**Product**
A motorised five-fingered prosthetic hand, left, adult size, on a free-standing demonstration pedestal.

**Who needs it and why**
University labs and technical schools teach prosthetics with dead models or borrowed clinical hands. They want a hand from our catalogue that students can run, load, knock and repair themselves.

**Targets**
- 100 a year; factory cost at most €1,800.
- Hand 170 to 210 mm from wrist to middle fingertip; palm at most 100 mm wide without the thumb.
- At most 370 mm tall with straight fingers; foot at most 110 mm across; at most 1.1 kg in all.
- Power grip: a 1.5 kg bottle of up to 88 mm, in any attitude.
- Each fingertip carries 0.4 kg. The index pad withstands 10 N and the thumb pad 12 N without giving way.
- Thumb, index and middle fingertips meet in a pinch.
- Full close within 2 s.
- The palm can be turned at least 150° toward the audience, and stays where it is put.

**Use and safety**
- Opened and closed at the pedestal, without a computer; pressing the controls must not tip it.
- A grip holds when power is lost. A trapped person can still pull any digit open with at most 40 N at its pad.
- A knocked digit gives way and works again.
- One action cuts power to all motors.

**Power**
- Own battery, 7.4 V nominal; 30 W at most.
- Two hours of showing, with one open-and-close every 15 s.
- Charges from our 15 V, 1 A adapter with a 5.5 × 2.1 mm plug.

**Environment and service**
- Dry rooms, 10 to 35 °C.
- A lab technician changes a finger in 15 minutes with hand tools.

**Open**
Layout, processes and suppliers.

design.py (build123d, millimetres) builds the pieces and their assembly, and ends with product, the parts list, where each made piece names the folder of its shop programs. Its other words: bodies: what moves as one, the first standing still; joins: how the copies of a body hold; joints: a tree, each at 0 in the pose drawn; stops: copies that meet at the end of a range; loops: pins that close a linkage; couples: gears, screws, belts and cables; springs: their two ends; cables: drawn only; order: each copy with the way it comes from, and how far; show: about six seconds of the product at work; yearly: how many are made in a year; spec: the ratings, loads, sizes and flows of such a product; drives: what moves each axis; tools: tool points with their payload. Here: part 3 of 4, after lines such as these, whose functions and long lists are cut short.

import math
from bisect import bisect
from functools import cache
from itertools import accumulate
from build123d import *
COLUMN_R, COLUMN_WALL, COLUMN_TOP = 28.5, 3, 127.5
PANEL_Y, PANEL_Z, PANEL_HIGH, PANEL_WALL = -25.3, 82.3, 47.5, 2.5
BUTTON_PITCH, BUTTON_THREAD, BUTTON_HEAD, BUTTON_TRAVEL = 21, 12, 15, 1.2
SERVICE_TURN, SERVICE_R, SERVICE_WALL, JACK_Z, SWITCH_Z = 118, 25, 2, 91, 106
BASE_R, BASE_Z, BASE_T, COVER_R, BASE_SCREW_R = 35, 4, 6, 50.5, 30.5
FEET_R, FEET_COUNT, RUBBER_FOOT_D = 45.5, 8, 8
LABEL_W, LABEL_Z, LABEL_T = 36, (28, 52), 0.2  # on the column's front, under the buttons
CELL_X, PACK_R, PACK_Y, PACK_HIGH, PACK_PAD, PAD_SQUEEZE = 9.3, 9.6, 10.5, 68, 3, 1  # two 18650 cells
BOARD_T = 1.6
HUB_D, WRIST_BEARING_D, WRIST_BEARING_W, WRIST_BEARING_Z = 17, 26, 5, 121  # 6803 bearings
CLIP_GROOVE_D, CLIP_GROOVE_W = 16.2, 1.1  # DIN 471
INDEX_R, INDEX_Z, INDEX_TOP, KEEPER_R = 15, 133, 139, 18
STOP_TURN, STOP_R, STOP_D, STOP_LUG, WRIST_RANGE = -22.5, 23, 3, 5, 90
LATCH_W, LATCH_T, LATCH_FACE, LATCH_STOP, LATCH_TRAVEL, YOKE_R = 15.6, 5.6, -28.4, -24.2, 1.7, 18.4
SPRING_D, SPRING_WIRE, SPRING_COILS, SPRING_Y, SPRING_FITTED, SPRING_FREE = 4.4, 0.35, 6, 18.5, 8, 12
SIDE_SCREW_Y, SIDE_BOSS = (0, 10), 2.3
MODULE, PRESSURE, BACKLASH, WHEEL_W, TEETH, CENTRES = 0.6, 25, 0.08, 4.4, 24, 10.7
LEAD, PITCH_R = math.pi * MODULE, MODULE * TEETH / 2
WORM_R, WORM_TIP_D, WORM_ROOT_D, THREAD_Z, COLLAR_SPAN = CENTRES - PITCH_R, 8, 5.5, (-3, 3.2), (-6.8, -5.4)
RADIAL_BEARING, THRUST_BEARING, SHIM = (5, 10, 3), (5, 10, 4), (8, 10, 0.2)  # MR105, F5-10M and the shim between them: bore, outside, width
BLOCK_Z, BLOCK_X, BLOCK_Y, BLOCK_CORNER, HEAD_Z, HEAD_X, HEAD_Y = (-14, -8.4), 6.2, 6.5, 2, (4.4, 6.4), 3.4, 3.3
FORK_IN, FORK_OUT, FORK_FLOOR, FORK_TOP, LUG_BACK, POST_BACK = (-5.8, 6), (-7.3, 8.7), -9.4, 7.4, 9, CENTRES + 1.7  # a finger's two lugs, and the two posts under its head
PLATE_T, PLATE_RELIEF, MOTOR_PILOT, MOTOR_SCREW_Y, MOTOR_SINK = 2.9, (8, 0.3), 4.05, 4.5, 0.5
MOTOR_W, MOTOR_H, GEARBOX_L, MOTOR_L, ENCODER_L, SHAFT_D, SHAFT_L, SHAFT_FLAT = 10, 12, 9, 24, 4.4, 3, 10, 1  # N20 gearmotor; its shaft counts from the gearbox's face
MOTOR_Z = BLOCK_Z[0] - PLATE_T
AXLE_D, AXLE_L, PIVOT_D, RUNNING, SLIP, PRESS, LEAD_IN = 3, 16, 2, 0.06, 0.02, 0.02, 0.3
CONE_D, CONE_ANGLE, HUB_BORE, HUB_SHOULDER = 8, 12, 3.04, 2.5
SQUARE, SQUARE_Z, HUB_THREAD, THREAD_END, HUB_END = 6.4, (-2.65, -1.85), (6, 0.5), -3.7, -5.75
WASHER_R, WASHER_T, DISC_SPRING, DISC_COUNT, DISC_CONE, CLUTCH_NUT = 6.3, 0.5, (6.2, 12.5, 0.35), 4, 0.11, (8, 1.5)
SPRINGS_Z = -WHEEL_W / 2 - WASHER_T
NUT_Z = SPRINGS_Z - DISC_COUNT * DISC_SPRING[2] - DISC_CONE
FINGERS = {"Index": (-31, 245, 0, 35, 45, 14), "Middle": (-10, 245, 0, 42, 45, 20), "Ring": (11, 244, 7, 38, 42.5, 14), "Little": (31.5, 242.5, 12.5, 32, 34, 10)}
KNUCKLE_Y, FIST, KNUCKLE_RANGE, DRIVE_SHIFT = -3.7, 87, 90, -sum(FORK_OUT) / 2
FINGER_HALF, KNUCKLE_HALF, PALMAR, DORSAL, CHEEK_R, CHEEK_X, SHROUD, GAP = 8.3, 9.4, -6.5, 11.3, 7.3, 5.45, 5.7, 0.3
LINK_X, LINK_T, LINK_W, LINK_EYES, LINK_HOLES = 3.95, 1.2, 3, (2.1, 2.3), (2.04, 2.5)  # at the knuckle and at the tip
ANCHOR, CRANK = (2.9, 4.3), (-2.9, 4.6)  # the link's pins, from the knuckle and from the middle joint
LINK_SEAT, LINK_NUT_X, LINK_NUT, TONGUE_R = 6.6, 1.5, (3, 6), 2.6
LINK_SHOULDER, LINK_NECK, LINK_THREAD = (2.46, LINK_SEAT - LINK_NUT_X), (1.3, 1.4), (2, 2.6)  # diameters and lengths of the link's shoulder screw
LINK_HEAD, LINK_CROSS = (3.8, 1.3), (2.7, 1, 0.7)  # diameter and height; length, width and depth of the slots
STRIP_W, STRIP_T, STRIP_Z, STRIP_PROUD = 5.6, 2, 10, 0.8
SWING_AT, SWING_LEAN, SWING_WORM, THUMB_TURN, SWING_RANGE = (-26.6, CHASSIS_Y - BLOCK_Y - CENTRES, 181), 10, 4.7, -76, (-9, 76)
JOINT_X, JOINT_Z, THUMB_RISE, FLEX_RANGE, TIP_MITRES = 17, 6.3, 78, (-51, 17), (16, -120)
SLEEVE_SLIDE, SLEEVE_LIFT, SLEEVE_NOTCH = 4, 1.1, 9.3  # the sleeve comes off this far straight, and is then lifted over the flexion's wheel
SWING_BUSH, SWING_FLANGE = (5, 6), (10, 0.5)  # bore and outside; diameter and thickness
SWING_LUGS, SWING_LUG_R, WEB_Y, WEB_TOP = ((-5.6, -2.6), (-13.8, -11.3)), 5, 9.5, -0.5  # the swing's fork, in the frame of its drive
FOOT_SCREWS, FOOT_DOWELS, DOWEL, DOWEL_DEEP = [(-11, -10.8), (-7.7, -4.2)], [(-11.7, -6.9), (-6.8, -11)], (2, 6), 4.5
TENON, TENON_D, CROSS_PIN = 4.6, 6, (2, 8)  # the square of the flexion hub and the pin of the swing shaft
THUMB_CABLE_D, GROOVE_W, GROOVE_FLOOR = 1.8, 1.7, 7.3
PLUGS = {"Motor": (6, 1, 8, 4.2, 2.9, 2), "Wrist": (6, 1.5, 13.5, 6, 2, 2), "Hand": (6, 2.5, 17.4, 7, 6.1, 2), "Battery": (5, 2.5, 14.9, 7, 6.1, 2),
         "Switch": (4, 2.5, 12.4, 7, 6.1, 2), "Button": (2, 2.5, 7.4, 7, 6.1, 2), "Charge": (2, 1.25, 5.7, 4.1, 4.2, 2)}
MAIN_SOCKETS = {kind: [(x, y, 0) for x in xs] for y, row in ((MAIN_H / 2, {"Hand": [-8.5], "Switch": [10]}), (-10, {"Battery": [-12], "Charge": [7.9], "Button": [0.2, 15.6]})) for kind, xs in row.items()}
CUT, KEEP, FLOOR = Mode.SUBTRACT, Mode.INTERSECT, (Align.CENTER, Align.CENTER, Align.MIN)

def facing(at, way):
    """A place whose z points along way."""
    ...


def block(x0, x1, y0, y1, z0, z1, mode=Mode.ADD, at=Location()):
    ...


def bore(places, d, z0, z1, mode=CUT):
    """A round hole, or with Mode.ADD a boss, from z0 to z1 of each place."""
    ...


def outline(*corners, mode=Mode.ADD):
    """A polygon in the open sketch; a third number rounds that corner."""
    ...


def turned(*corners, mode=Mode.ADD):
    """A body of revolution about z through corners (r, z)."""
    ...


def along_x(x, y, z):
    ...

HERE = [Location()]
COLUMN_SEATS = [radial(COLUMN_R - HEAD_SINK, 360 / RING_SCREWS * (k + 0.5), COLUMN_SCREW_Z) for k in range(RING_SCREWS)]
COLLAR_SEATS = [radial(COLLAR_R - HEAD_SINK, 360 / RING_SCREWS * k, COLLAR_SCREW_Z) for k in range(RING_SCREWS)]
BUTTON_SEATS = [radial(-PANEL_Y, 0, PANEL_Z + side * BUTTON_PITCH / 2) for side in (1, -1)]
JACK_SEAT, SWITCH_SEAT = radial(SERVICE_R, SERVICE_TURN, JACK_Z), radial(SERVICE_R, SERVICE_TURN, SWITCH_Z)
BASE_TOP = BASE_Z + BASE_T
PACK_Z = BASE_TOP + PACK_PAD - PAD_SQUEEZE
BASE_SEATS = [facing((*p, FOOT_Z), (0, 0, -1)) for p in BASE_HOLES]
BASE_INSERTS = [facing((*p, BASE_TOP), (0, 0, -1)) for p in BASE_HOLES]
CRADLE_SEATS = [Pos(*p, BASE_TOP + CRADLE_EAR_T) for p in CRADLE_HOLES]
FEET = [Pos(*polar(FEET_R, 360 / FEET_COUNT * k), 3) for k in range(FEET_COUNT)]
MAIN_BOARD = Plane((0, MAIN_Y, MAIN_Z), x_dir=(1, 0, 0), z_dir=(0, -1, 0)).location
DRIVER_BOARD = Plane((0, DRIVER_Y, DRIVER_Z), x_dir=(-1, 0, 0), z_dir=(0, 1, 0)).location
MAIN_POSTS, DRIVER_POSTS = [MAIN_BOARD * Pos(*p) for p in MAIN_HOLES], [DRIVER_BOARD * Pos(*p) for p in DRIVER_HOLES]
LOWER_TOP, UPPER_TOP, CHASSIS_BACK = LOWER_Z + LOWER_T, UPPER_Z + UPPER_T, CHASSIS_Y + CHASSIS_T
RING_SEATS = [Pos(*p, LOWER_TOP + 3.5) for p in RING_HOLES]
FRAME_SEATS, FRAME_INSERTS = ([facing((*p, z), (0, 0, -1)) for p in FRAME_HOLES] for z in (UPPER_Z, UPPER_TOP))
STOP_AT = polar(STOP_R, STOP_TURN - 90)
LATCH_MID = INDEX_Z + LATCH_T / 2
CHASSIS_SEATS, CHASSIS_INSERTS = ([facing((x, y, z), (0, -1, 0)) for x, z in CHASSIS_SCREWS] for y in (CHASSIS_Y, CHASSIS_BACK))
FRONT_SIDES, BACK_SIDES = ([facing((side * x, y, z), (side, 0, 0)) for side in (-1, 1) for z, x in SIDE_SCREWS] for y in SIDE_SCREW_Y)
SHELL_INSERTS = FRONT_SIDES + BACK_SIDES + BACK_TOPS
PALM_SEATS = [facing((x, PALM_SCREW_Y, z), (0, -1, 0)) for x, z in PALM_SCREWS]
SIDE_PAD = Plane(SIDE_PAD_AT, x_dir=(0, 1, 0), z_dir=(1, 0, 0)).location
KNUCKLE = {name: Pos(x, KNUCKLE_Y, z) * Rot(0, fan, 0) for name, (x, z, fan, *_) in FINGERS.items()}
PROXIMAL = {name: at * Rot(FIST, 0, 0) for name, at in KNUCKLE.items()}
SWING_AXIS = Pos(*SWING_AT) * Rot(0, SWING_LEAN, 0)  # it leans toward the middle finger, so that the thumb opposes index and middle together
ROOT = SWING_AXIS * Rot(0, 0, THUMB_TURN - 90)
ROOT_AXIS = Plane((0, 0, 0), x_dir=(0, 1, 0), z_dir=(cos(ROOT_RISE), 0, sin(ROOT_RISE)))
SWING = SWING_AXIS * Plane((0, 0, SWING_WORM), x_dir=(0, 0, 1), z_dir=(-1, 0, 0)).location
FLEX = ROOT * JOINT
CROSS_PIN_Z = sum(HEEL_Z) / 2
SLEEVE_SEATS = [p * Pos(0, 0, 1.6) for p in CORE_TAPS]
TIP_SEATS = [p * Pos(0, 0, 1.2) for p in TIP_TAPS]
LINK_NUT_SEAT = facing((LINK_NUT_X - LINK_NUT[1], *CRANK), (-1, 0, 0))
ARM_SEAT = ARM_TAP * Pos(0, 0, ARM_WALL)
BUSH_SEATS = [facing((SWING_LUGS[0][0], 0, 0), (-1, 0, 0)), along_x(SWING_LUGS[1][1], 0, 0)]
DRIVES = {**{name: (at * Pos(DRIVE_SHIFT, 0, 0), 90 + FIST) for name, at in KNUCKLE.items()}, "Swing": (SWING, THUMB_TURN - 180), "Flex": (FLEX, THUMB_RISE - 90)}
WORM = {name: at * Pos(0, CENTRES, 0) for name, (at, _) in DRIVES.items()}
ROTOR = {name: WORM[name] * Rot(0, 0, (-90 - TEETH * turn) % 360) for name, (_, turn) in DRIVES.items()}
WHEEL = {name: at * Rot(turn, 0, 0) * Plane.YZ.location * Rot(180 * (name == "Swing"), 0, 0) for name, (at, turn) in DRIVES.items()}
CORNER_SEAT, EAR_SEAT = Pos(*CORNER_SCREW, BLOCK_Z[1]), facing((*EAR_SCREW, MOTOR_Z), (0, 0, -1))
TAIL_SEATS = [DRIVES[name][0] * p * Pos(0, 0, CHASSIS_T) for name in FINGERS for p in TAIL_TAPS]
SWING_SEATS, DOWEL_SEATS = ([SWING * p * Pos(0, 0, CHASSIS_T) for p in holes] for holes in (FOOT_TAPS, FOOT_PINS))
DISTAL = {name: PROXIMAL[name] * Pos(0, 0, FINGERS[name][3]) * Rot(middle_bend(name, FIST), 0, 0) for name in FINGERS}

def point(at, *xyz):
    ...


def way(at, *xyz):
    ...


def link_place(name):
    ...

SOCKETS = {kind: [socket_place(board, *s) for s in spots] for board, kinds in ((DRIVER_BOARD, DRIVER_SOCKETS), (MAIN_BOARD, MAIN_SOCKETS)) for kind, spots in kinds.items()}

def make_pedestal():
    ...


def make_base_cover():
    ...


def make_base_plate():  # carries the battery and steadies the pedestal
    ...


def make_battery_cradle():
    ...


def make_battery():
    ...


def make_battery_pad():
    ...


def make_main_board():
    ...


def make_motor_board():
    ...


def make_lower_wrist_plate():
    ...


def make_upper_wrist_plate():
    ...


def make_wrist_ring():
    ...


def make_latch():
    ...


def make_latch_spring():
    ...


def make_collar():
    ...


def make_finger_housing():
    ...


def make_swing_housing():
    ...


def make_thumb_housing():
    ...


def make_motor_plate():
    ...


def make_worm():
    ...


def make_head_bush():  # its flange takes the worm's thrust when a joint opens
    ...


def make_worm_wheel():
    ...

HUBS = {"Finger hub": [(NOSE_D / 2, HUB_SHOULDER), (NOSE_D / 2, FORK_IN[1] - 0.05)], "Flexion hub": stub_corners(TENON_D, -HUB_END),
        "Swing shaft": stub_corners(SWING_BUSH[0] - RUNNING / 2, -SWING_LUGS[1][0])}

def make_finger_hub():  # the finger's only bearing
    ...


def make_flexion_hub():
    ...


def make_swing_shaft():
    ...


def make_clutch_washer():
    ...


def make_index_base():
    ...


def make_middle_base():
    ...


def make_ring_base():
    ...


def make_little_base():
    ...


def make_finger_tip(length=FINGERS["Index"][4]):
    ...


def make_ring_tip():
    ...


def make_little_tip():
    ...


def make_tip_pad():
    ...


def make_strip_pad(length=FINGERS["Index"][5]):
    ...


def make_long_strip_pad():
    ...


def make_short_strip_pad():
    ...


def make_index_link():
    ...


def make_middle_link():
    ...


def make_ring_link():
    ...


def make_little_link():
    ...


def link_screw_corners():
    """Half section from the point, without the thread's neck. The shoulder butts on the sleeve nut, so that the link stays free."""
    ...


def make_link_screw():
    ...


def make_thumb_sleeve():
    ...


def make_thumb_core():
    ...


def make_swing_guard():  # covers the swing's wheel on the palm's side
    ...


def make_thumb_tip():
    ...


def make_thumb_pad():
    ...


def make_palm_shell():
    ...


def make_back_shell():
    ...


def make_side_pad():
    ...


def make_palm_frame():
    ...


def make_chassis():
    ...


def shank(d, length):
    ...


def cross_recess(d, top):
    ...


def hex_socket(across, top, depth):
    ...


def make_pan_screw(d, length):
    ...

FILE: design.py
def make_cap_screw(d, length):
    head, key = {1.6: (3, 1.5), 2.5: (4.5, 2), 3: (5.5, 2.5)}[d]
    with BuildPart() as screw:
        turned(*shank(d, length), (d / 2, 0), (head / 2, 0), (head / 2, 0.9 * d), (head / 2 - 0.1 * d, d), (0, d))
        hex_socket(key, d, 0.55 * d)
    return screw.part


def make_sunk_screw(d, length):
    head, key = {1.6: (3, 0.9), 2.5: (5.6, 1.5), 3: (6.7, 2)}[d]
    with BuildPart() as screw:
        turned(*shank(d, length), (d / 2, (d - head) / 2), (head / 2, 0), (0, 0))
        hex_socket(key, 0, 0.44 * d)
    return screw.part


def make_ring(inside, outside, z0, z1):
    with BuildPart() as ring:
        turned((inside / 2, z0), (outside / 2, z0), (outside / 2, z1), (inside / 2, z1))
    return ring.part


def make_dowel(d, length):
    with BuildPart() as pin:
        Cylinder(d / 2, length, align=FLOOR)
        chamfer(pin.edges().filter_by(GeomType.CIRCLE), d / 10)
    return pin.part


def make_grooved_pin(d, length):
    with BuildPart() as pin:
        add(make_dowel(d, length))
        bore(HERE, d + 0.08, length / 3, 2 * length / 3, Mode.ADD)  # over the ridges of its three grooves
    return pin.part


def make_spring_pin():
    with BuildPart() as pin:
        add(make_dowel(*CROSS_PIN))
        bore(HERE, CROSS_PIN[0] - 0.8, 0, CROSS_PIN[1])
    return pin.part


def make_sleeve_nut():
    (d, length), (head, high) = LINK_NUT, LINK_HEAD
    with BuildPart() as nut:
        turned((1, -length), (d / 2 - 0.2, -length), (d / 2, 0.2 - length), (d / 2, 0), (head / 2, 0), (head / 2, high, 0.5), (0, high), (0, -1), (1, -1))
        cross_recess(2, high)
    return nut.part


def make_disc_spring():
    inside, outside, thick = DISC_SPRING
    with BuildPart() as spring:
        turned((outside / 2, 0), (inside / 2, -DISC_CONE), (inside / 2, -DISC_CONE - thick), (outside / 2, -thick))
    return spring.part


def make_radial_outer():
    _, outside, w = RADIAL_BEARING
    with BuildPart() as ring:
        turned((3.23, 0.3), (4.3, 0.3), (4.3, 0), (outside / 2, 0), (outside / 2, w), (4.3, w), (4.3, w - 0.3), (3.23, w - 0.3))
    return ring.part


def make_thrust_race():
    inside, outside, high = THRUST_BEARING
    with BuildPart() as race:
        add(make_ring(inside + 0.2, outside - 0.02, 0, 1.2))
        add(make_ring(inside + 0.8, outside - 0.8, 1.2, high - 1.2))
    return race.part


def make_swing_bush():
    with BuildPart() as bush:
        add(make_ring(SWING_BUSH[0], SWING_BUSH[1] + PRESS, SWING_LUGS[1][0] - SWING_LUGS[1][1], 0))
        add(make_ring(SWING_BUSH[0], SWING_FLANGE[0], 0, SWING_FLANGE[1]))
    return bush.part


def make_wrist_outer():
    r, w = WRIST_BEARING_D / 2, WRIST_BEARING_W
    with BuildPart() as ring:
        turned((10, 0.3), (11.6, 0.3), (11.6, 0), (r, 0), (r, w), (11.6, w), (11.6, w - 0.3), (10, w - 0.3))
    return ring.part


def make_circlip():  # it has no lugs, and needs 20.3 across to pass the hub
    with BuildPart() as clip:
        with BuildSketch():
            Circle(CLIP_GROOVE_D / 2 + 1.65)
            Circle(CLIP_GROOVE_D / 2, mode=CUT)
            outline((-0.6, 0), (0.6, 0), (0.6, 13), (-0.6, 13), mode=CUT)
        extrude(amount=1)
    return clip.part


def make_gearmotor():
    with BuildPart() as motor:
        block(-MOTOR_W / 2, MOTOR_W / 2, -MOTOR_H / 2, MOTOR_H / 2, -GEARBOX_L, 0)
        with BuildSketch(Plane.XY.offset(-MOTOR_L)):
            Circle(MOTOR_H / 2)
            Rectangle(MOTOR_W, MOTOR_H + 1, mode=KEEP)
        extrude(amount=MOTOR_L - GEARBOX_L)
        for side in (-1, 1):
            block(side * 4, side * 6, -4, 4, -GEARBOX_L + 1, -2.8, CUT)
        bore(HERE, 4, 0, 0.7, Mode.ADD)
        bore(HERE, SHAFT_D + 0.04, -4, 1)
        bore([Pos(0, side * MOTOR_SCREW_Y) for side in (1, -1)], 1.6, -2.5, 0)
    return motor.part


def make_gearmotor_shaft():
    with BuildPart() as shaft:
        turned((0, -4), (SHAFT_D / 2, -4), (SHAFT_D / 2, SHAFT_L - 0.3), (SHAFT_D / 2 - 0.3, SHAFT_L), (0, SHAFT_L))
        block(SHAFT_FLAT, 2, -2, 2, 2, SHAFT_L, CUT)
    return shaft.part


def make_encoder():  # its cap shuts the spinning magnet in
    with BuildPart() as encoder:
        with BuildSketch():
            RectangleRounded(MOTOR_W, MOTOR_H - 0.4, 1)
        extrude(amount=-ENCODER_L)
        chamfer(encoder.faces().sort_by(Axis.Z)[0].edges(), 0.5)
    return encoder.part


def make_button_body():
    r = BUTTON_THREAD / 2
    with BuildPart() as body:
        turned((0, -12), (r - 0.5, -12), (r, -11.5), (r, 0), (BUTTON_HEAD / 2, 0), (BUTTON_HEAD / 2, 0.7), (5.7, 2), (4.8, 2), (4.8, -3 - BUTTON_TRAVEL), (0, -3 - BUTTON_TRAVEL))
        for side in (-1, 1):
            block(side * 2.2, side * 2.7, -1, 1, -15.5, -12)
    return body.part


def make_button_cap():
    with BuildPart() as cap:
        turned((0, -3), (4.75, -3), (4.75, 3.3, 0.5), (0, 3.3))
    return cap.part


def make_nut(d, across, high):
    with BuildPart() as nut:
        with BuildSketch():
            RegularPolygon(across / 2, 6, major_radius=False, rotation=30)
            Circle(d / 2, mode=CUT)
        extrude(amount=high)
    return nut.part


def make_jack():
    with BuildPart() as jack:
        turned((0, -13), (3.25, -13), (3.25, -8), (4, -8), (4, 0), (5, 0), (5, 2), (2.9, 2), (2.9, -7), (1, -7), (1, 1), (0, 1))
    return jack.part


def make_power_switch():
    with BuildPart() as switch:
        block(-5.2, 5.2, -7.5, 7.5, 0, 1.5)
        block(-4.2, 4.2, -6.7, 6.7, -9, 0)
        with BuildSketch(Plane.YZ):
            outline((-5.5, 1), (5.5, 1), (5.5, 3.4), (0, 2), (-5.5, 2))
        extrude(amount=3.4, both=True)
        for side in (-1, 1):
            with BuildSketch(Plane.YZ):
                outline((side * 6.6, -SERVICE_WALL), (side * 7.25, -SERVICE_WALL), (side * 6.6, -6))
            extrude(amount=2, both=True)
            block(-1.8, 1.8, side * 2.5 - 0.3, side * 2.5 + 0.3, -13, -9)
    return switch.part


def make_thumb_label():  # shows how to free a hand from the thumb
    with BuildPart() as label:
        add(make_ring(2 * COLUMN_R, 2 * (COLUMN_R + LABEL_T), *LABEL_Z))
        block(-LABEL_W / 2, LABEL_W / 2, -COLUMN_R - 1, 0, LABEL_Z[0] - 1, LABEL_Z[1] + 1, KEEP)
    return label.part


def make_rubber_foot():
    with BuildPart() as foot:
        turned((0, -3), (0.42 * RUBBER_FOOT_D, -3), (RUBBER_FOOT_D / 2, 0), (0, 0))
    return foot.part


def plug_nose(kind, mode, tight=0.0):
    _, _, wide, deep, high, _ = PLUGS[kind]
    block(-wide / 2 + 0.6 - tight, wide / 2 - 0.6 + tight, -deep + 1, 0, 0.4, high - 0.4, mode)
    block(-wide / 2 + 1.2, -wide / 2 + 2, -deep + 1, 0, high - 0.4, high, mode)  # the key


def make_socket(kind):
    _, _, wide, deep, high, _ = PLUGS[kind]
    with BuildPart() as socket:
        block(-wide / 2, wide / 2, -deep, 0, 0, high)
        plug_nose(kind, CUT)
    return socket.part


def make_plug(kind):
    _, _, wide, _, high, out = PLUGS[kind]
    with BuildPart() as plug:
        plug_nose(kind, Mode.ADD, 0.02)
        block(-wide / 2 + 0.2, wide / 2 - 0.2, 0, out, 0.2, high - 0.1)
    return plug.part


if __name__ == "__main__":
    screw_4, screw_5, screw_6, screw_8, screw_16 = (make_pan_screw(2, length) for length in (4, 5, 6, 8, 16))
    cradle_screw, link_nut = make_pan_screw(3, 8), make_sleeve_nut()
    base_screw, frame_screw, chassis_screw, motor_screw = make_sunk_screw(3, 16), make_sunk_screw(2.5, 10), make_sunk_screw(2.5, 8), make_sunk_screw(1.6, 4)
    cap_screw, swing_screw, plate_screw, short_screw = make_cap_screw(2.5, 8), make_cap_screw(3, 8), make_cap_screw(1.6, 8), make_cap_screw(1.6, 6)
    insert_2, insert_25, insert_3 = make_ring(2, 3, -3, 0), make_ring(2.5, 3.5, -4, 0), make_ring(3, 4, -5, 0)
    rubber_foot, button_body, button_cap, button_nut = make_rubber_foot(), make_button_body(), make_button_cap(), make_nut(BUTTON_THREAD, 14, 2)
    wrist_inner, wrist_outer, button_socket, button_plug = make_ring(HUB_D, 19.9, 0, WRIST_BEARING_W), make_wrist_outer(), make_socket("Button"), make_plug("Button")
    housing, plate, worm, wheel = make_finger_housing(), make_motor_plate(), make_worm(), make_worm_wheel()
    motor, shaft, encoder, head_bush, swing_bush = make_gearmotor(), make_gearmotor_shaft(), make_encoder(), make_head_bush(), make_swing_bush()
    radial_inner, radial_outer, shim = make_ring(RADIAL_BEARING[0], 6.4, 0, RADIAL_BEARING[2]), make_radial_outer(), make_ring(SHIM[0], SHIM[1] - 0.1, 0, SHIM[2])
    thrust_inner, thrust_outer = make_ring(THRUST_BEARING[0], THRUST_BEARING[1] - 0.2, THRUST_BEARING[2] - 1.2, THRUST_BEARING[2]), make_thrust_race()
    hub, washer, disc_spring, clutch_nut = make_finger_hub(), make_clutch_washer(), make_disc_spring(), make_nut(HUB_THREAD[0], *CLUTCH_NUT)
    axle, anchor_pin, dowel, middle_pin, link_screw = make_dowel(AXLE_D, AXLE_L), make_dowel(PIVOT_D, 4), make_dowel(*DOWEL), make_grooved_pin(PIVOT_D, 16), make_link_screw()
    tip, tip_pad, strip, motor_socket, motor_plug = make_finger_tip(), make_tip_pad(), make_strip_pad(), make_socket("Motor"), make_plug("Motor")
    radial_z, thrust_z = Pos(0, 0, BLOCK_Z[0]), Pos(0, 0, COLLAR_SPAN[0] - THRUST_BEARING[2])
    strips = {name: PROXIMAL[name] * Pos(0, PALMAR - STRIP_PROUD + STRIP_T, STRIP_Z + FINGERS[name][5] / 2) * Rot(90, 0, 0) for name in FINGERS}
    assembly = Compound(children=[
        Location() * make_pedestal(),  # Pedestal-1
        Location() * make_base_cover(),  # Base cover-1
        Pos(0, 0, BASE_Z) * make_base_plate(),  # Base plate-1
        *[at * rubber_foot for at in FEET],  # Rubber foot
        Location() * make_thumb_label(),  # Thumb label-1
        *[at * base_screw for at in BASE_SEATS],  # Base screw
        *[at * insert_3 for at in BASE_INSERTS],  # Base insert
        Pos(0, PACK_Y, BASE_TOP) * make_battery_pad(),  # Battery pad-1
        Pos(0, PACK_Y, PACK_Z) * make_battery(),  # Battery-1

        Location() * make_battery_cradle(),  # Battery cradle-1
        *[at * cradle_screw for at in CRADLE_SEATS],  # Cradle screw
        MAIN_BOARD * make_main_board(),  # Main board-1
        *[at * insert_2 for at in MAIN_POSTS + DRIVER_POSTS + SHELL_INSERTS],  # Small insert
        *[at * Pos(0, 0, BOARD_T) * screw_5 for at in MAIN_POSTS + DRIVER_POSTS],  # Board screw
        *[at * button_body for at in BUTTON_SEATS],  # Button body
        *[at * button_cap for at in BUTTON_SEATS],  # Button cap
        *[at * Pos(0, 0, -PANEL_WALL - 2) * button_nut for at in BUTTON_SEATS],  # Button nut
        SWITCH_SEAT * make_power_switch(),  # Power switch-1
        JACK_SEAT * make_jack(),  # Charging jack-1
        JACK_SEAT * Pos(0, 0, -SERVICE_WALL - 4) * Rot(0, 0, 30) * make_nut(8, 13, 4),  # Jack nut-1
        SOCKETS["Hand"][0] * make_socket("Hand"),  # Hand socket-1
        SOCKETS["Hand"][0] * make_plug("Hand"),  # Hand plug-1
        SOCKETS["Switch"][0] * make_socket("Switch"),  # Switch socket-1
        SOCKETS["Switch"][0] * make_plug("Switch"),  # Switch plug-1
        SOCKETS["Battery"][0] * make_socket("Battery"),  # Battery socket-1
        SOCKETS["Battery"][0] * make_plug("Battery"),  # Battery plug-1
        SOCKETS["Charge"][0] * make_socket("Charge"),  # Charge socket-1
        SOCKETS["Charge"][0] * make_plug("Charge"),  # Charge plug-1
        *[at * button_socket for at in SOCKETS["Button"]],  # Button socket
        *[at * button_plug for at in SOCKETS["Button"]],  # Button plug
        *[at * screw_6 for at in COLUMN_SEATS],  # Column screw
        Location() * make_lower_wrist_plate(),  # Lower wrist plate-1
        *[Pos(0, 0, WRIST_BEARING_Z + k * WRIST_BEARING_W) * wrist_outer for k in (0, 1)],  # Wrist bearing outer
        *[Pos(0, 0, WRIST_BEARING_Z + k * WRIST_BEARING_W) * wrist_inner for k in (0, 1)],  # Wrist bearing inner
        Location() * make_wrist_ring(),  # Wrist ring-1
        *[at * cap_screw for at in RING_SEATS],  # Ring screw
        Pos(0, 0, INDEX_Z) * make_latch(),  # Latch-1
        facing((0, SPRING_Y, LATCH_MID), (0, 1, 0)) * make_latch_spring(),  # Latch spring-1
        Location() * make_upper_wrist_plate(),  # Upper wrist plate-1
        Pos(0, 0, WRIST_BEARING_Z - 1) * make_circlip(),  # Circlip-1
        Pos(*STOP_AT, UPPER_TOP - 12) * make_dowel(STOP_D, 12),  # Stop pin-1
        Location() * make_collar(),  # Collar-1
        *[at * screw_8 for at in COLLAR_SEATS],  # Collar screw
        Location() * make_palm_frame(),  # Palm frame-1
        *[at * frame_screw for at in FRAME_SEATS],  # Frame screw
        *[at * insert_25 for at in FRAME_INSERTS + CHASSIS_INSERTS],  # Frame insert
        Plane.XZ.offset(-CHASSIS_BACK).location * make_chassis(),  # Chassis-1
        *[at * chassis_screw for at in CHASSIS_SEATS],  # Chassis screw
        Location() * make_palm_shell(),  # Palm shell-1
        Location() * make_back_shell(),  # Back shell-1
        SIDE_PAD * make_side_pad(),  # Side pad-1
        *[at * screw_16 for at in PALM_SEATS],  # Palm screw
        *[at * Pos(0, 0, SIDE_BOSS) * screw_5 for at in SHELL_INSERTS],  # Shell screw
        DRIVER_BOARD * make_motor_board(),  # Motor board-1
        *[at * motor_socket for at in SOCKETS["Motor"]],  # Motor socket
        *[at * motor_plug for at in SOCKETS["Motor"]],  # Motor plug
        SOCKETS["Wrist"][0] * make_socket("Wrist"),  # Wrist socket-1
        SOCKETS["Wrist"][0] * make_plug("Wrist"),  # Wrist plug-1
        *[DRIVES[name][0] * housing for name in FINGERS],  # Finger housing
        SWING * make_swing_housing(),  # Swing housing-1
        FLEX * make_thumb_housing(),  # Thumb housing-1
        *[at * cap_screw for at in TAIL_SEATS],  # Housing screw
        *[at * swing_screw for at in SWING_SEATS],  # Swing screw
        *[at * Pos(0, 0, -DOWEL[1]) * dowel for at in DOWEL_SEATS],  # Swing dowel
        *[at * Pos(0, 0, BLOCK_Z[0]) * plate for at in WORM.values()],  # Motor plate
        *[at * CORNER_SEAT * plate_screw for at in WORM.values()],  # Plate screw
        *[at * EAR_SEAT * short_screw for at in WORM.values()],  # Ear screw
        *[at * Pos(0, side * MOTOR_SCREW_Y, BLOCK_Z[0] - MOTOR_SINK) * motor_screw for at in WORM.values() for side in (1, -1)],  # Motor screw
        *[at * Pos(0, 0, MOTOR_Z) * motor for at in WORM.values()],  # Gearmotor
        *[at * Pos(0, 0, MOTOR_Z) * shaft for at in ROTOR.values()],  # Gearmotor shaft
        *[at * Pos(0, 0, MOTOR_Z - MOTOR_L) * encoder for at in WORM.values()],  # Encoder
        *[at * worm for at in ROTOR.values()],  # Worm
        *[at * radial_z * radial_outer for at in WORM.values()],  # Radial bearing outer
        *[at * radial_z * radial_inner for at in WORM.values()],  # Radial bearing inner
        *[at * thrust_z * Pos(0, 0, -SHIM[2]) * shim for at in WORM.values()],  # Shim
        *[at * thrust_z * thrust_outer for at in WORM.values()],  # Thrust bearing outer
        *[at * thrust_z * thrust_inner for at in WORM.values()],  # Thrust bearing inner
        *[at * Pos(0, 0, HEAD_Z[0]) * head_bush for at in WORM.values()],  # Head bush
        *[at * wheel for at in WHEEL.values()],  # Worm wheel
        *[WHEEL[name] * hub for name in FINGERS],  # Finger hub
        WHEEL["Swing"] * make_swing_shaft(),  # Swing shaft-1
        WHEEL["Flex"] * make_flexion_hub(),  # Flexion hub-1
        *[at * Pos(0, 0, SPRINGS_Z) * washer for at in WHEEL.values()],  # Clutch washer
        *[at * Pos(0, 0, SPRINGS_Z - k * DISC_SPRING[2]) * disc_spring for at in WHEEL.values() for k in range(DISC_COUNT)],  # Disc spring
        *[at * Pos(0, 0, NUT_Z - CLUTCH_NUT[1]) * clutch_nut for at in WHEEL.values()],  # Clutch nut
        *[SWING * at * swing_bush for at in BUSH_SEATS],  # Swing bush
        ROOT * facing((0, -CROSS_PIN[1] / 2, CROSS_PIN_Z), (0, 1, 0)) * make_spring_pin(),  # Drive pin-1
        *[DRIVES[name][0] * along_x(FORK_OUT[0], 0, 0) * axle for name in FINGERS],  # Axle
        *[at * ARM_SEAT * short_screw for at in PROXIMAL.values()],  # Finger screw
        FLEX * along_x(GROOVE_FLOOR - AXLE_L, 0, 0) * axle,  # Thumb axle-1
        PROXIMAL["Index"] * make_index_base(),  # Index base-1
        PROXIMAL["Middle"] * make_middle_base(),  # Middle base-1
        PROXIMAL["Ring"] * make_ring_base(),  # Ring base-1
        PROXIMAL["Little"] * make_little_base(),  # Little base-1
        *[DISTAL[name] * tip for name in ("Index", "Middle")],  # Finger tip
        DISTAL["Ring"] * make_ring_tip(),  # Ring tip-1
        DISTAL["Little"] * make_little_tip(),  # Little tip-1
        link_place("Index") * make_index_link(),  # Index link-1
        link_place("Middle") * make_middle_link(),  # Middle link-1
        link_place("Ring") * make_ring_link(),  # Ring link-1
        link_place("Little") * make_little_link(),  # Little link-1
        *[at * along_x(LINK_X, *ANCHOR) * anchor_pin for at in KNUCKLE.values()],  # Anchor pin
        *[at * along_x(-8, 0, 0) * middle_pin for at in DISTAL.values()],  # Middle pin
        *[at * LINK_NUT_SEAT * link_nut for at in DISTAL.values()],  # Link nut
        *[at * along_x(LINK_SEAT, *CRANK) * link_screw for at in DISTAL.values()],  # Link screw
        *[DISTAL[name] * Pos(0, 0, FINGERS[name][4]) * tip_pad for name in FINGERS],  # Tip pad
        *[strips[name] * strip for name in ("Index", "Ring")],  # Strip pad
        strips["Middle"] * make_long_strip_pad(),  # Long strip pad-1
        strips["Little"] * make_short_strip_pad(),  # Short strip pad-1
        ROOT * make_thumb_core(),  # Thumb core-1
        ROOT * make_swing_guard(),  # Swing guard-1
        ROOT * make_thumb_sleeve(),  # Thumb sleeve-1
        *[ROOT * at * screw_4 for at in SLEEVE_SEATS],  # Sleeve screw
        FLEX * make_thumb_tip(),  # Thumb tip-1
        FLEX * make_thumb_pad(),  # Thumb pad-1
        *[FLEX * at * screw_4 for at in TIP_SEATS],  # Thumb screw
    ])


# ======== The product

def copies(piece, *numbers):
    return [f"{piece}-{k}" for k in numbers]


def span(piece, first, last):
    return copies(piece, *range(first, last + 1))


def put(names, toward, travel=20):
    return {"put": [names] if isinstance(names, str) else names, "from": list(toward), "travel": travel}


def put_each(piece, first, places, travel=20):
    """One step for each copy, which comes in along its place's z."""
    return [put(f"{piece}-{first + k}", way(at, 0, 0, 1), travel) for k, at in enumerate(places)]


def moves(at, *steps):
    return [list(point(at, *step) - at.position) for step in steps]


def made(folder, material, finish):
    return {"folder": folder, "material": material, "finish": finish}


def bought(name, finish, material, grams, **more):
    return {"bought": name, "finish": finish, "material": material, "grams": grams, **more}


def thread(male, d, pitch, start, end):
    return {"male": male, "d": d, "pitch": pitch, "from": list(start), "to": list(end)}


def hinge(name, on, moves, at, axis, **more):
    return {"name": name, "type": "hinge", "on": on, "moves": moves, "at": list(at.position), "axis": list(way(at, *axis)), **more}


def lead(d, finish, *stations):
    return {"d": d, "finish": finish, "through": [[body, list(point(at, *p)), list(way(at, *toward))] for body, at, p, toward in stations]}


def twin(d, finishes, *stations):
    """Two leads that run side by side."""
    middle = lead(d, None, *stations)["through"]
    aside = [Vector(toward).cross(Vector(0.1, 1, 0.1)).normalized() * (d / 2 + 0.05) for _, _, toward in middle]
    return [{"d": d, "finish": finish, "through": [[body, list(Vector(at) + step * side), toward] for (body, at, toward), step in zip(middle, aside)]} for side, finish in zip((1, -1), finishes)]


def in_groove(body, at, start, end):
    return [(body, at, (x, 0, THUMB_CABLE_D / 2), (end - start, 0, 0)) for x in (start, end)]


def contacts(kind):
    ways, pitch = PLUGS[kind][:2]
    return [pitch * (k - (ways - 1) / 2) for k in range(ways)]


def plug_end(body, kind, k=0, leaving=False, x=0):
    return (body, SOCKETS[kind][k], (x, PLUGS[kind][5], PLUGS[kind][4] / 2), (0, 1 if leaving else -1, 0))


UP, DOWN, FRONT, BACK, WORLD = (0, 0, 1), (0, 0, -1), (0, -1, 0), (0, 1, 0), Location()
POLES, MOTOR_LEAD = ("red plastic", "black plastic"), ("red plastic", "grey plastic")
WHITE, SKIN = "#f1efe9 plastic", "#eda585 plastic"
NUMBER = {name: k + 1 for k, name in enumerate(DRIVES)}
HOUSING = {**{name: f"Finger housing-{NUMBER[name]}" for name in FINGERS}, "Swing": "Swing housing-1", "Flex": "Thumb housing-1"}
HUB = {**{name: f"Finger hub-{NUMBER[name]}" for name in FINGERS}, "Swing": "Swing shaft-1", "Flex": "Flexion hub-1"}
DRIVEN = {name: f"{name} base-1" for name in FINGERS}
AXIS = {**{name: f"{name.lower()} knuckle" for name in FINGERS}, "Swing": "thumb swing", "Flex": "thumb flexion"}
TIP = {"Index": "Finger tip-1", "Middle": "Finger tip-2", "Ring": "Ring tip-1", "Little": "Little tip-1"}
STRIP = {"Index": "Strip pad-1", "Middle": "Long strip pad-1", "Ring": "Strip pad-2", "Little": "Short strip pad-1"}

# Gearmotor at 6 V: 210 rpm without load, 0.235 N m at 1.6 A stalled. It is rated at a quarter of that, and its driver stops at 0.8 A; the greased worm passes 40%.
GEARMOTOR, MOTOR_RPM, MOTOR_RATED, MOTOR_PEAK, WORM_EFFICIENCY = "N20 gear motor 6 V 1.6 A 150:1 210 rpm", 210, 0.059, 0.112, 0.4


def pair(piece, name):
    return copies(piece, 2 * NUMBER[name] - 1, 2 * NUMBER[name])


def one(name, *pieces):
    return [f"{piece}-{NUMBER[name]}" for piece in pieces]


def stator(name):
    return [HOUSING[name], *one(name, "Motor plate", "Gearmotor", "Encoder", "Radial bearing outer", "Shim", "Thrust bearing outer", "Head bush", "Plate screw", "Ear screw"), *pair("Motor screw", name)]


def clutch(name):
    return [HUB[name], *one(name, "Worm wheel", "Clutch washer"), *span("Disc spring", DISC_COUNT * (NUMBER[name] - 1) + 1, DISC_COUNT * NUMBER[name]), *one(name, "Clutch nut")]


def clutch_group(name):
    """Built on the bench, where its slip is set with a torque key."""
    return {"group": f"{name.lower()} clutch", "steps": [put(copy, way(WHEEL[name], *DOWN)) for copy in clutch(name)]}


def housing_steps(name):
    return [put(HOUSING[name], UP), put(one(name, "Head bush"), way(WORM[name], *DOWN), 40)]


def drive_steps(name):
    at = WORM[name]
    up, down = way(at, *UP), way(at, *DOWN)
    motor = [put(one(name, "Gearmotor", "Gearmotor shaft"), up), put(one(name, "Encoder"), down), put(one(name, "Motor plate"), up), put(pair("Motor screw", name), up)]
    screwed = {"lead": LEAD, "at": list(at.position)} if name == "Swing" else {}  # the swing's wheel is in place before its worm
    return [{**put(one(name, "Worm"), down, 25), **screwed}, put(one(name, "Thrust bearing outer", "Thrust bearing inner"), down, 25), put(one(name, "Shim"), down, 25),
            put(one(name, "Radial bearing outer", "Radial bearing inner"), down), {"group": f"{name.lower()} motor", "steps": motor}, put(f"@{name.lower()} motor", down, 25),
            put(one(name, "Plate screw"), up, 30), put(one(name, "Ear screw"), down, 30)]


def finger_steps(name):
    k, left, right = NUMBER[name], way(KNUCKLE[name], -1, 0, 0), way(KNUCKLE[name], 1, 0, 0)
    base = [put(DRIVEN[name], UP), put(STRIP[name], way(PROXIMAL[name], *FRONT))]
    tip = [put(TIP[name], UP), put(f"Link nut-{k}", left), put(f"Tip pad-{k}", way(DISTAL[name], *FRONT))]
    through_lane = [*moves(PROXIMAL[name], (0, 0.3, 2.5), (0, -0.2, 2), (0, -2, 4)), list(way(link_place(name), 1, 0, 0) * 40)]
    off_the_pin = {copy: list(way(PROXIMAL[name], *UP) * 4.5) for copy in (DRIVEN[name], STRIP[name])}  # the base is pushed home after the link's pin is in
    return [*housing_steps(name), *drive_steps(name), clutch_group(name), put(f"@{name.lower()} clutch", FRONT), put(f"Axle-{k}", left),
            {"group": f"{name.lower()} base", "steps": base}, put(f"@{name.lower()} base", way(PROXIMAL[name], *UP), 35), {"put": [f"{name} link-1"], "path": through_lane},
            {**put(f"Anchor pin-{k}", right), "aside": off_the_pin}, put(f"Finger screw-{k}", way(PROXIMAL[name], *UP), 30),
            {"group": f"{name.lower()} tip", "steps": tip}, put(f"@{name.lower()} tip", way(DISTAL[name], 0, 1, 1), 25), put(f"Middle pin-{k}", right), put(f"Link screw-{k}", right)]


def board_steps(board, at, kinds):
    steps = [put(board, way(at, *UP))]
    for kind in kinds:
        steps.append(put(span(f"{kind} socket", 1, len(SOCKETS[kind])), way(at, *UP)))
    return steps


def plug_steps(kinds):
    """Each plug is laid on the board's side, in front of its socket, and pushed home."""
    return [{"put": [f"{kind} plug-{k + 1}"], "path": [list(way(at, *BACK) * (PLUGS[kind][3] - 0.9)), list(way(at, *UP) * 12), list(way(at, 0, -1, 3) * 20)]}
            for kind in kinds for k, at in enumerate(SOCKETS[kind])]


CORE_STEPS = [put("Thumb core-1", UP), clutch_group("Flex"), {"put": ["@flex clutch"], "path": [list(way(ROOT, *FRONT) * (-HUB_END - HUB_SHOULDER)), list(way(ROOT, 1, 0, 1) * 20)]}]
SWING_STEPS = [
    *housing_steps("Swing"), *[{"put": [f"Swing bush-{k + 1}"], "path": [list(way(SWING * at, *UP) * 3.5), list(way(SWING, *FRONT) * 15)]} for k, at in enumerate(BUSH_SEATS)],
    {"group": "thumb core", "steps": CORE_STEPS}, put("@thumb core", way(ROOT, 1, 0, 0)), clutch_group("Swing"), put("@swing clutch", way(ROOT, *UP), 25), put("Drive pin-1", way(ROOT, *BACK)),
    put("Swing guard-1", way(ROOT, *BACK)), *drive_steps("Swing")]
# The thumb's cable goes through the loose sleeve and the cup, plug first, and is laid in the grooves of core and swing housing; the sleeve then slides on over it.
# The sleeve's rear screw is tightened with the thumb swung forward against its clutch
PALM_SIDE_STEPS = [
    put("Palm shell-1", UP), put("Side pad-1", (1, 0, 0)), {"group": "swing drive", "steps": SWING_STEPS},
    {"put": ["@swing drive"], "turn": {"at": list(point(SWING_AXIS, -6.7, 6.4, 0)), "axis": list(way(SWING_AXIS, *UP)), "angle": 28.3}, "path": moves(SWING_AXIS, (0.5, 4.4, -0.5), (8.6, 6.1, -1.8), (8.6, 50, -4))},
    {"put": ["Thumb sleeve-1"], "path": moves(ROOT * ROOT_AXIS.location, (0, 0, SLEEVE_SLIDE + GAP), (0, SLEEVE_LIFT, 0), (0, 0, 30))},
    *[{"put": [f"Sleeve screw-{k + 1}"], "path": [list(way(ROOT * at, *UP) * 4.8), list(way(ROOT, 1, 0, 0) * 20)]} for k, at in enumerate(SLEEVE_SEATS)],
    {"group": "flexion drive", "steps": [*housing_steps("Flex"), *drive_steps("Flex")]}, put("@flexion drive", way(FLEX, *BACK), 35), put("Thumb axle-1", way(FLEX, -1, 0, 0)),
    {"group": "thumb tip", "steps": [put("Thumb tip-1", UP), put("Thumb pad-1", way(FLEX, *FRONT))]}, put("@thumb tip", way(FLEX, *DOWN), 60), *put_each("Thumb screw", 1, [FLEX * p for p in TIP_SEATS], 8)]
HAND_STEPS = [
    put("Palm frame-1", UP), *put_each("Small insert", 5, DRIVER_POSTS + SHELL_INSERTS), *put_each("Frame insert", 1, FRAME_INSERTS + CHASSIS_INSERTS),
    {"group": "chassis", "steps": [put("Chassis-1", FRONT), put(span("Swing dowel", 1, 2), BACK)]}, put("@chassis", FRONT), put(span("Chassis screw", 1, 4), FRONT),
    {"group": "palm side", "steps": PALM_SIDE_STEPS}, put("@palm side", FRONT, 40), put(span("Swing screw", 1, 2), BACK), put(span("Palm screw", 1, 4), FRONT), *put_each("Shell screw", 1, FRONT_SIDES),
    # A finger comes out with its drive after two screws, which lie under the back shell
    *[step for name in list(FINGERS)[::-1] for step in ({"group": name.lower(), "steps": finger_steps(name)}, put(f"@{name.lower()}", way(KNUCKLE[name], *UP), 70), put(pair("Housing screw", name), BACK))],
    {"group": "wrist hub", "steps": [put("Upper wrist plate-1", UP), put("Stop pin-1", DOWN)]}, put("@wrist hub", DOWN), put(span("Frame screw", 1, 4), DOWN),
    put("Collar-1", DOWN, 50), *put_each("Collar screw", 1, COLLAR_SEATS)]
WRIST_STEPS = [
    put("Lower wrist plate-1", UP), *[put([f"Wrist bearing outer-{k}", f"Wrist bearing inner-{k}"], UP) for k in (1, 2)], put("Wrist ring-1", UP), put(span("Ring screw", 1, 4), UP),
    {"put": ["Latch-1"], "path": [[0, LATCH_STOP - LATCH_FACE + GAP, 0], [0, 0, 20]]}, put("Latch spring-1", UP), {"group": "hand", "steps": HAND_STEPS}, put("@hand", UP, 35), put("Circlip-1", DOWN)]
# Buttons, switch and jack come with their leads and plugs on, which pass their holes and nuts
BASE_STEPS = [
    put("Base plate-1", UP), put("Battery pad-1", UP), put("Battery-1", UP),
    {"group": "cradle", "steps": [put("Battery cradle-1", UP), put(span("Small insert", 1, 4), FRONT)]}, put("@cradle", UP, 80), put(span("Cradle screw", 1, 2), UP),
    {"group": "main board", "steps": board_steps("Main board-1", MAIN_BOARD, MAIN_SOCKETS)}, put("@main board", FRONT), put(span("Board screw", 1, 4), FRONT), *plug_steps(MAIN_SOCKETS)]
OPEN = {AXIS[name]: -FIST for name in FINGERS}
TRIPOD = {"Index": -32.4, "Middle": -30.2, "Ring": -20, "Little": -15, "Swing": 72, "Flex": -15}  # the pads of thumb, index and middle finger meet

product = {
    "name": "Five-fingered prosthetic hand on its pedestal",
    "yearly": 100,
    "pieces": {
        **{name: made(name.lower().replace(" ", "_"), "PA12", WHITE) for name in (
            "Pedestal", "Base cover", "Battery cradle", "Wrist ring", "Latch", "Collar", "Palm frame", "Palm shell", "Back shell",
            "Index base", "Middle base", "Ring base", "Little base", "Finger tip", "Ring tip", "Little tip", "Swing guard", "Thumb sleeve", "Thumb tip")},
        **{name: made(name.lower().replace(" ", "_"), "rubber NBR", SKIN) for name in ("Tip pad", "Thumb pad", "Side pad", "Strip pad", "Long strip pad", "Short strip pad")},
        **{name: made(name.lower().replace(" ", "_"), "stainless spring steel 301", "stainless steel") for name in (*[f"{finger} link" for finger in FINGERS], "Clutch washer")},
        **{name: made(name.lower().replace(" ", "_"), "aluminium 7075-T6", "black anodised aluminium") for name in ("Thumb housing", "Motor plate")},
        **{name: made(name.lower().replace(" ", "_"), "aluminium 7075-T6", "anodised aluminium") for name in ("Finger housing", "Swing housing", "Thumb core")},
        **{name: made(name.lower().replace(" ", "_"), "aluminium 6061-T6", "anodised aluminium") for name in ("Lower wrist plate", "Upper wrist plate", "Chassis")},
        "Base plate": made("base_plate", "mild steel S235", "zinc steel"),
        "Battery pad": made("battery_pad", "foam", "black foam"),
        "Latch spring": made("latch_spring", "stainless steel 304", "stainless steel"),
        "Worm": made("worm", "alloy steel 42CrMo4", "blackened steel"),
        "Worm wheel": made("worm_wheel", "phosphor bronze", "bronze"),
        "Head bush": made("head_bush", "phosphor bronze", "bronze"),
        **{name: {**made(name.lower().replace(" ", "_"), "alloy steel 42CrMo4", "blackened steel"), "threads": [thread(True, *HUB_THREAD, (0, 0, THREAD_END), (0, 0, HUB_END))]} for name in HUBS},
        "Link screw": {**made("link_screw", "alloy steel 42CrMo4", "blackened steel"), "threads": [thread(True, LINK_THREAD[0], 0.4, (0, 0, -LINK_SHOULDER[1] - LINK_NECK[1]), (0, 0, link_screw_corners()[0][1]))]},
        "Main board": made("main_board", "FR4", "green"),
        "Motor board": made("motor_board", "FR4", "green"),
        **{name: {"bought": size, "finish": "stainless steel"} for name, size in {
            "Base screw": "ISO10642 M3x16", "Cradle screw": "ISO7045 M3x8", "Board screw": "ISO7045 M2x5", "Column screw": "ISO7045 M2x6", "Ring screw": "ISO4762 M2.5x8",
            "Collar screw": "ISO7045 M2x8", "Frame screw": "ISO10642 M2.5x10", "Chassis screw": "ISO10642 M2.5x8", "Palm screw": "ISO7045 M2x16", "Shell screw": "ISO7045 M2x5",
            "Housing screw": "ISO4762 M2.5x8", "Swing screw": "ISO4762 M3x8", "Plate screw": "ISO4762 M1.6x8", "Ear screw": "ISO4762 M1.6x6", "Finger screw": "ISO4762 M1.6x6",
            "Sleeve screw": "ISO7045 M2x4", "Thumb screw": "ISO7045 M2x4", "Jack nut": "ISO4035 M8x1"}.items()},
        **{name: bought(f"hardened dowel pin ISO 8734 {d}x{length}", "steel", "bearing steel", round(0.0061 * d * d * length, 2))
           for name, (d, length) in {"Axle": (AXLE_D, AXLE_L), "Thumb axle": (AXLE_D, AXLE_L), "Anchor pin": (PIVOT_D, 4), "Swing dowel": DOWEL, "Stop pin": (STOP_D, 12)}.items()},
        "Middle pin": bought("grooved pin ISO 8742 2x16", "stainless steel", "stainless steel", 0.39),
        "Motor screw": bought("countersunk screw M1.6x4", "stainless steel", "stainless steel", 0.07, threads=[thread(True, 1.6, 0.35, (0, 0, -0.7), (0, 0, -4))]),
        "Drive pin": bought("spring pin ISO 8752 2x8", "blackened steel", "spring steel", 0.12),
        "Disc spring": bought("disc spring DIN 2093 C 12.5x6.2x0.35", "steel", "spring steel", 0.25),
        "Clutch nut": bought("panel nut M6x0.5", "stainless steel", "stainless steel", 0.3, threads=[thread(False, *HUB_THREAD, (0, 0, 0), (0, 0, CLUTCH_NUT[1]))]),
        "Link nut": bought("sleeve nut M2, barrel 3x6", "blackened steel", "steel", 0.3, threads=[thread(False, LINK_THREAD[0], 0.4, (0, 0, -LINK_NUT[1]), (0, 0, -1))]),
        "Swing bush": bought("flanged plain bush 5x6x3", "dark grey plastic", "PA6-GF30", 0.08),
        "Circlip": bought("spiral retaining ring 17x1, a circlip without lugs", "blackened steel", "spring steel", 0.7, flexible=True),
        "Base insert": {"bought": "INSERT M3x5"}, "Frame insert": {"bought": "INSERT M2.5x4"}, "Small insert": {"bought": "INSERT M2x3"},
        "Rubber foot": {"bought": "FOOT 8x3"}, "Charging jack": {"bought": "JACK 5.5x2.1"},
        "Thumb label": bought("printed vinyl label 39x24, self-adhesive: 1 open the fingers, 2 unbend the thumb, 3 swing it out", "yellow plastic", "PVC", 0.25),
        "Wrist bearing outer": {"bought": "BEARING 6803"}, "Wrist bearing inner": {"bought": "BEARING 6803"},
        "Thrust bearing outer": bought("thrust ball bearing F5-10M 5x10x4", "steel", "bearing steel", 0.8), "Thrust bearing inner": bought("thrust ball bearing F5-10M 5x10x4", "steel", "bearing steel", 0.45),
        "Radial bearing outer": bought("ball bearing MR105 5x10x3", "steel", "bearing steel", 0.6), "Radial bearing inner": bought("ball bearing MR105 5x10x3", "steel", "bearing steel", 0.3),
        "Shim": bought("shim washer 8x10x0.2", "steel", "steel", 0.04),
        "Gearmotor": bought(GEARMOTOR, "steel", "steel", 9, threads=[thread(False, 1.6, 0.35, (0, y, 0), (0, y, -2.5)) for y in (MOTOR_SCREW_Y, -MOTOR_SCREW_Y)]),
        "Gearmotor shaft": bought(GEARMOTOR, "steel", "steel", 0.7),
        "Encoder": bought("two-channel Hall encoder for N20, 3.3 V, 12 counts, with cap and lead", "black plastic", "FR4", 1),
        "Battery": bought("lithium-ion battery pack 2S 18650 7.4 V 3200 mAh with protection board and thermistor", "#2f5fb0 plastic", "PVC", 98),
        "Button body": bought("push button switch 12 mm, momentary, 2.5 N, 36 V 2 A, with leads", "chrome", "stainless steel", 6, threads=[thread(True, BUTTON_THREAD, 0.75, (0, 0, 0), (0, 0, -12))]),
        "Button cap": bought("push button switch 12 mm, momentary, 2.5 N, 36 V 2 A, with leads", "stainless steel", "stainless steel", 1.5),
        "Button nut": bought("panel nut M12x0.75", "chrome", "brass", 1, threads=[thread(False, BUTTON_THREAD, 0.75, (0, 0, 0), (0, 0, 2))]),
        "Power switch": bought("snap-in rocker switch 10 x 15, 24 V 6 A", "black plastic", "PA6", 2),
        **{f"{kind} {part}": bought(f"{series} {PLUGS[kind][0]}-way {part}", finish, "PA6", round(0.0008 * math.prod(PLUGS[kind][2:5]), 2))
           for kinds, series, finish in ((["Motor"], "JST SH connector", "#e6dcc0 plastic"), (["Wrist"], "Molex Pico-Lock connector", "black plastic"),
                                         (["Charge"], "JST GH connector", "#e6dcc0 plastic"), (["Hand", "Switch", "Battery", "Button"], "JST XH connector", "#e6dcc0 plastic"))
           for kind in kinds for part in ("socket", "plug")},
    },
    "bodies": {
        "stand": ["Pedestal-1"],
        "open button": ["Button cap-1"],
        "close button": ["Button cap-2"],
        "latch": ["Latch-1"],
        "hand": ["Upper wrist plate-1", "Circlip-1", "Stop pin-1", "Collar-1", "Palm frame-1", "Chassis-1", "Palm shell-1", "Back shell-1", "Side pad-1", "Motor board-1", "Wrist socket-1", "Wrist plug-1",
                 *span("Wrist bearing inner", 1, 2), *span("Collar screw", 1, 8), *span("Frame screw", 1, 4), *span("Frame insert", 1, 8), *span("Chassis screw", 1, 4), *span("Palm screw", 1, 4),
                 *span("Shell screw", 1, 10), *span("Small insert", 5, 17), *span("Board screw", 5, 7), *span("Motor socket", 1, 6), *span("Motor plug", 1, 6), *span("Housing screw", 1, 8),
                 *span("Swing screw", 1, 2), *span("Swing dowel", 1, 2), *span("Swing bush", 1, 2), *span("Anchor pin", 1, 4), *span("Axle", 1, 4),
                 *[copy for name in (*FINGERS, "Swing") for copy in stator(name)]],
        **{f"{name.lower()} base": [DRIVEN[name], STRIP[name], *clutch(name), *one(name, "Middle pin", "Finger screw")] for name in FINGERS},
        **{f"{name.lower()} tip": [TIP[name], *one(name, "Link nut", "Tip pad", "Link screw")] for name in FINGERS},
        **{f"{name.lower()} link": [f"{name} link-1"] for name in FINGERS},
        "thumb root": ["Thumb core-1", "Swing guard-1", "Thumb sleeve-1", "Drive pin-1", *span("Sleeve screw", 1, 3), *clutch("Swing"), *clutch("Flex")],
        "thumb tip": ["Thumb tip-1", "Thumb pad-1", "Thumb axle-1", *span("Thumb screw", 1, 2), *stator("Flex")],
        **{f"{name.lower()} rotor": one(name, "Worm", "Gearmotor shaft", "Thrust bearing inner", "Radial bearing inner") for name in DRIVES},
    },
    # Clutch nuts and motor, plate, ear, finger, housing and link screws go in with medium threadlocker. Worms, wheels, clutch cones, bearings and axles are packed with lithium grease with MoS2.
    "joins": [
        *[[foot, "Base cover-1", "glue"] for foot in span("Rubber foot", 1, FEET_COUNT)],
        # All inserts are knurled, and melted in with a hot tip rather than pressed cold
        *[[insert, host, "press"] for inserts, host in ((span("Base insert", 1, 4), "Pedestal-1"), (span("Small insert", 1, 4), "Battery cradle-1"),
                                                        (span("Small insert", 5, 17) + span("Frame insert", 1, 8), "Palm frame-1")) for insert in inserts],
        ["Power switch-1", "Pedestal-1", "snap"], ["Circlip-1", "Upper wrist plate-1", "snap"], ["Stop pin-1", "Upper wrist plate-1", "press"],
        *[[ring, "Lower wrist plate-1", "press"] for ring in span("Wrist bearing outer", 1, 2)],
        *[[pin, "Chassis-1", "press"] for pin in span("Swing dowel", 1, 2)], *[[bush, "Swing housing-1", "press"] for bush in span("Swing bush", 1, 2)],
        ["Drive pin-1", "Thumb core-1", "press"], ["Drive pin-1", "Swing shaft-1", "press"], ["Flexion hub-1", "Thumb core-1", "press"], ["Thumb axle-1", "Thumb housing-1", "press"],
        # A plug is held by its own friction lock or latch, and pulls out by hand
        *[join for kind, places in SOCKETS.items() for k in range(1, len(places) + 1)
          for join in ([f"{kind} socket-{k}", "Main board-1" if kind in MAIN_SOCKETS else "Motor board-1", "solder"], [f"{kind} plug-{k}", f"{kind} socket-{k}", "press"])],
        *[join for name in DRIVES for join in (
            [*one(name, "Encoder", "Gearmotor"), "solder"], *[[copy, HOUSING[name], "press"] for copy in one(name, "Radial bearing outer", "Head bush")])],
        *[join for name in FINGERS for join in (
            *[[pin, HOUSING[name], "press"] for pin in one(name, "Axle", "Anchor pin")], [*one(name, "Middle pin"), DRIVEN[name], "press"], [*one(name, "Link nut"), TIP[name], "press"],
            [*one(name, "Tip pad"), TIP[name], "glue"], [STRIP[name], DRIVEN[name], "glue"])],
        ["Thumb label-1", "Pedestal-1", "glue"], ["Battery pad-1", "Base plate-1", "glue"], ["Thumb pad-1", "Thumb tip-1", "glue"], ["Side pad-1", "Palm shell-1", "glue"], ["Swing guard-1", "Thumb core-1", "glue"],
    ],

    "joints": [
        *[{"name": name, "type": "slide", "on": "stand", "moves": name, "at": list(at.position), "axis": list(BACK), "range": [0, BUTTON_TRAVEL]} for name, at in zip(("open button", "close button"), BUTTON_SEATS)],
        {"name": "latch", "type": "slide", "on": "stand", "moves": "latch", "at": [0, LATCH_STOP, LATCH_MID], "axis": list(BACK), "range": [0, LATCH_TRAVEL]},
        hinge("wrist", "stand", "hand", Pos(0, 0, WRIST_BEARING_Z + WRIST_BEARING_W), UP, range=[-WRIST_RANGE, WRIST_RANGE], after={"latch": LATCH_TRAVEL}, holds_by=["Latch-1", "Upper wrist plate-1"]),
        *[joint for name in FINGERS for joint in (
            hinge(AXIS[name], "hand", f"{name.lower()} base", KNUCKLE[name], (1, 0, 0), range=[-FIST, KNUCKLE_RANGE - FIST]),
            hinge(f"{name.lower()} middle joint", f"{name.lower()} base", f"{name.lower()} tip", DISTAL[name], (1, 0, 0)),
            hinge(f"{name.lower()} link", "hand", f"{name.lower()} link", link_place(name), UP))],
        hinge(AXIS["Swing"], "hand", "thumb root", SWING, (1, 0, 0), range=list(SWING_RANGE), after={**OPEN, AXIS["Flex"]: FLEX_RANGE[0]}),
        hinge(AXIS["Flex"], "thumb root", "thumb tip", FLEX, (-1, 0, 0), range=list(FLEX_RANGE), after=OPEN),
        *[hinge(f"{name.lower()} rotor", "thumb tip" if name == "Flex" else "hand", f"{name.lower()} rotor", WORM[name], UP) for name in DRIVES],
    ],
    "stops": [*[{"joint": "latch", "at": end, "between": ["Latch-1", "Upper wrist plate-1"]} for end in (0, LATCH_TRAVEL)],
              *[{"joint": "wrist", "at": end, "between": ["Stop pin-1", "Wrist ring-1"]} for end in (-WRIST_RANGE, WRIST_RANGE)],
              *[{"joint": AXIS[name], "at": -FIST, "between": [HUB[name], HOUSING[name]]} for name in FINGERS],
              *[{"joint": AXIS[name], "at": end, "between": ["Thumb core-1", HOUSING[name]]} for name, end in (("Swing", SWING_RANGE[0]), ("Flex", FLEX_RANGE[0]))]],
    "loops": [{"between": [f"{name.lower()} link", f"{name.lower()} tip"], "at": list(point(DISTAL[name], LINK_X + LINK_T / 2, *CRANK)), "axis": list(way(DISTAL[name], 1, 0, 0))} for name in FINGERS],
    "couples": [{"follows": f"{name.lower()} rotor", "drive": AXIS[name], "ratio": -TEETH, "between": one(name, "Worm", "Worm wheel")} for name in DRIVES],
    "springs": [{"copy": "Latch spring-1", "from": ["latch", [0, SPRING_Y, LATCH_MID]], "to": ["stand", [0, SPRING_Y + SPRING_FITTED, LATCH_MID]]}],
    "drives": [{"joint": AXIS[name], "by": one(name, "Gearmotor", "Gearmotor shaft"), "rated": round(MOTOR_RATED * TEETH * WORM_EFFICIENCY, 2), "peak": round(MOTOR_PEAK * TEETH * WORM_EFFICIENCY, 2),
                "speed": round(6 * MOTOR_RPM / TEETH), "brake": False} for name in DRIVES],
    "tools": [{"on": "Palm shell-1", "at": [0, -20, 220], "payload_kg": 1.5},
              *[{"on": f"Tip pad-{NUMBER[name]}", "at": list(point(DISTAL[name], 0, -7, FINGERS[name][4] - 9)), "payload_kg": 0.4} for name in FINGERS],
              {"on": "Thumb pad-1", "at": list(point(FLEX, 0, 0, -56)), "payload_kg": 0.4}],
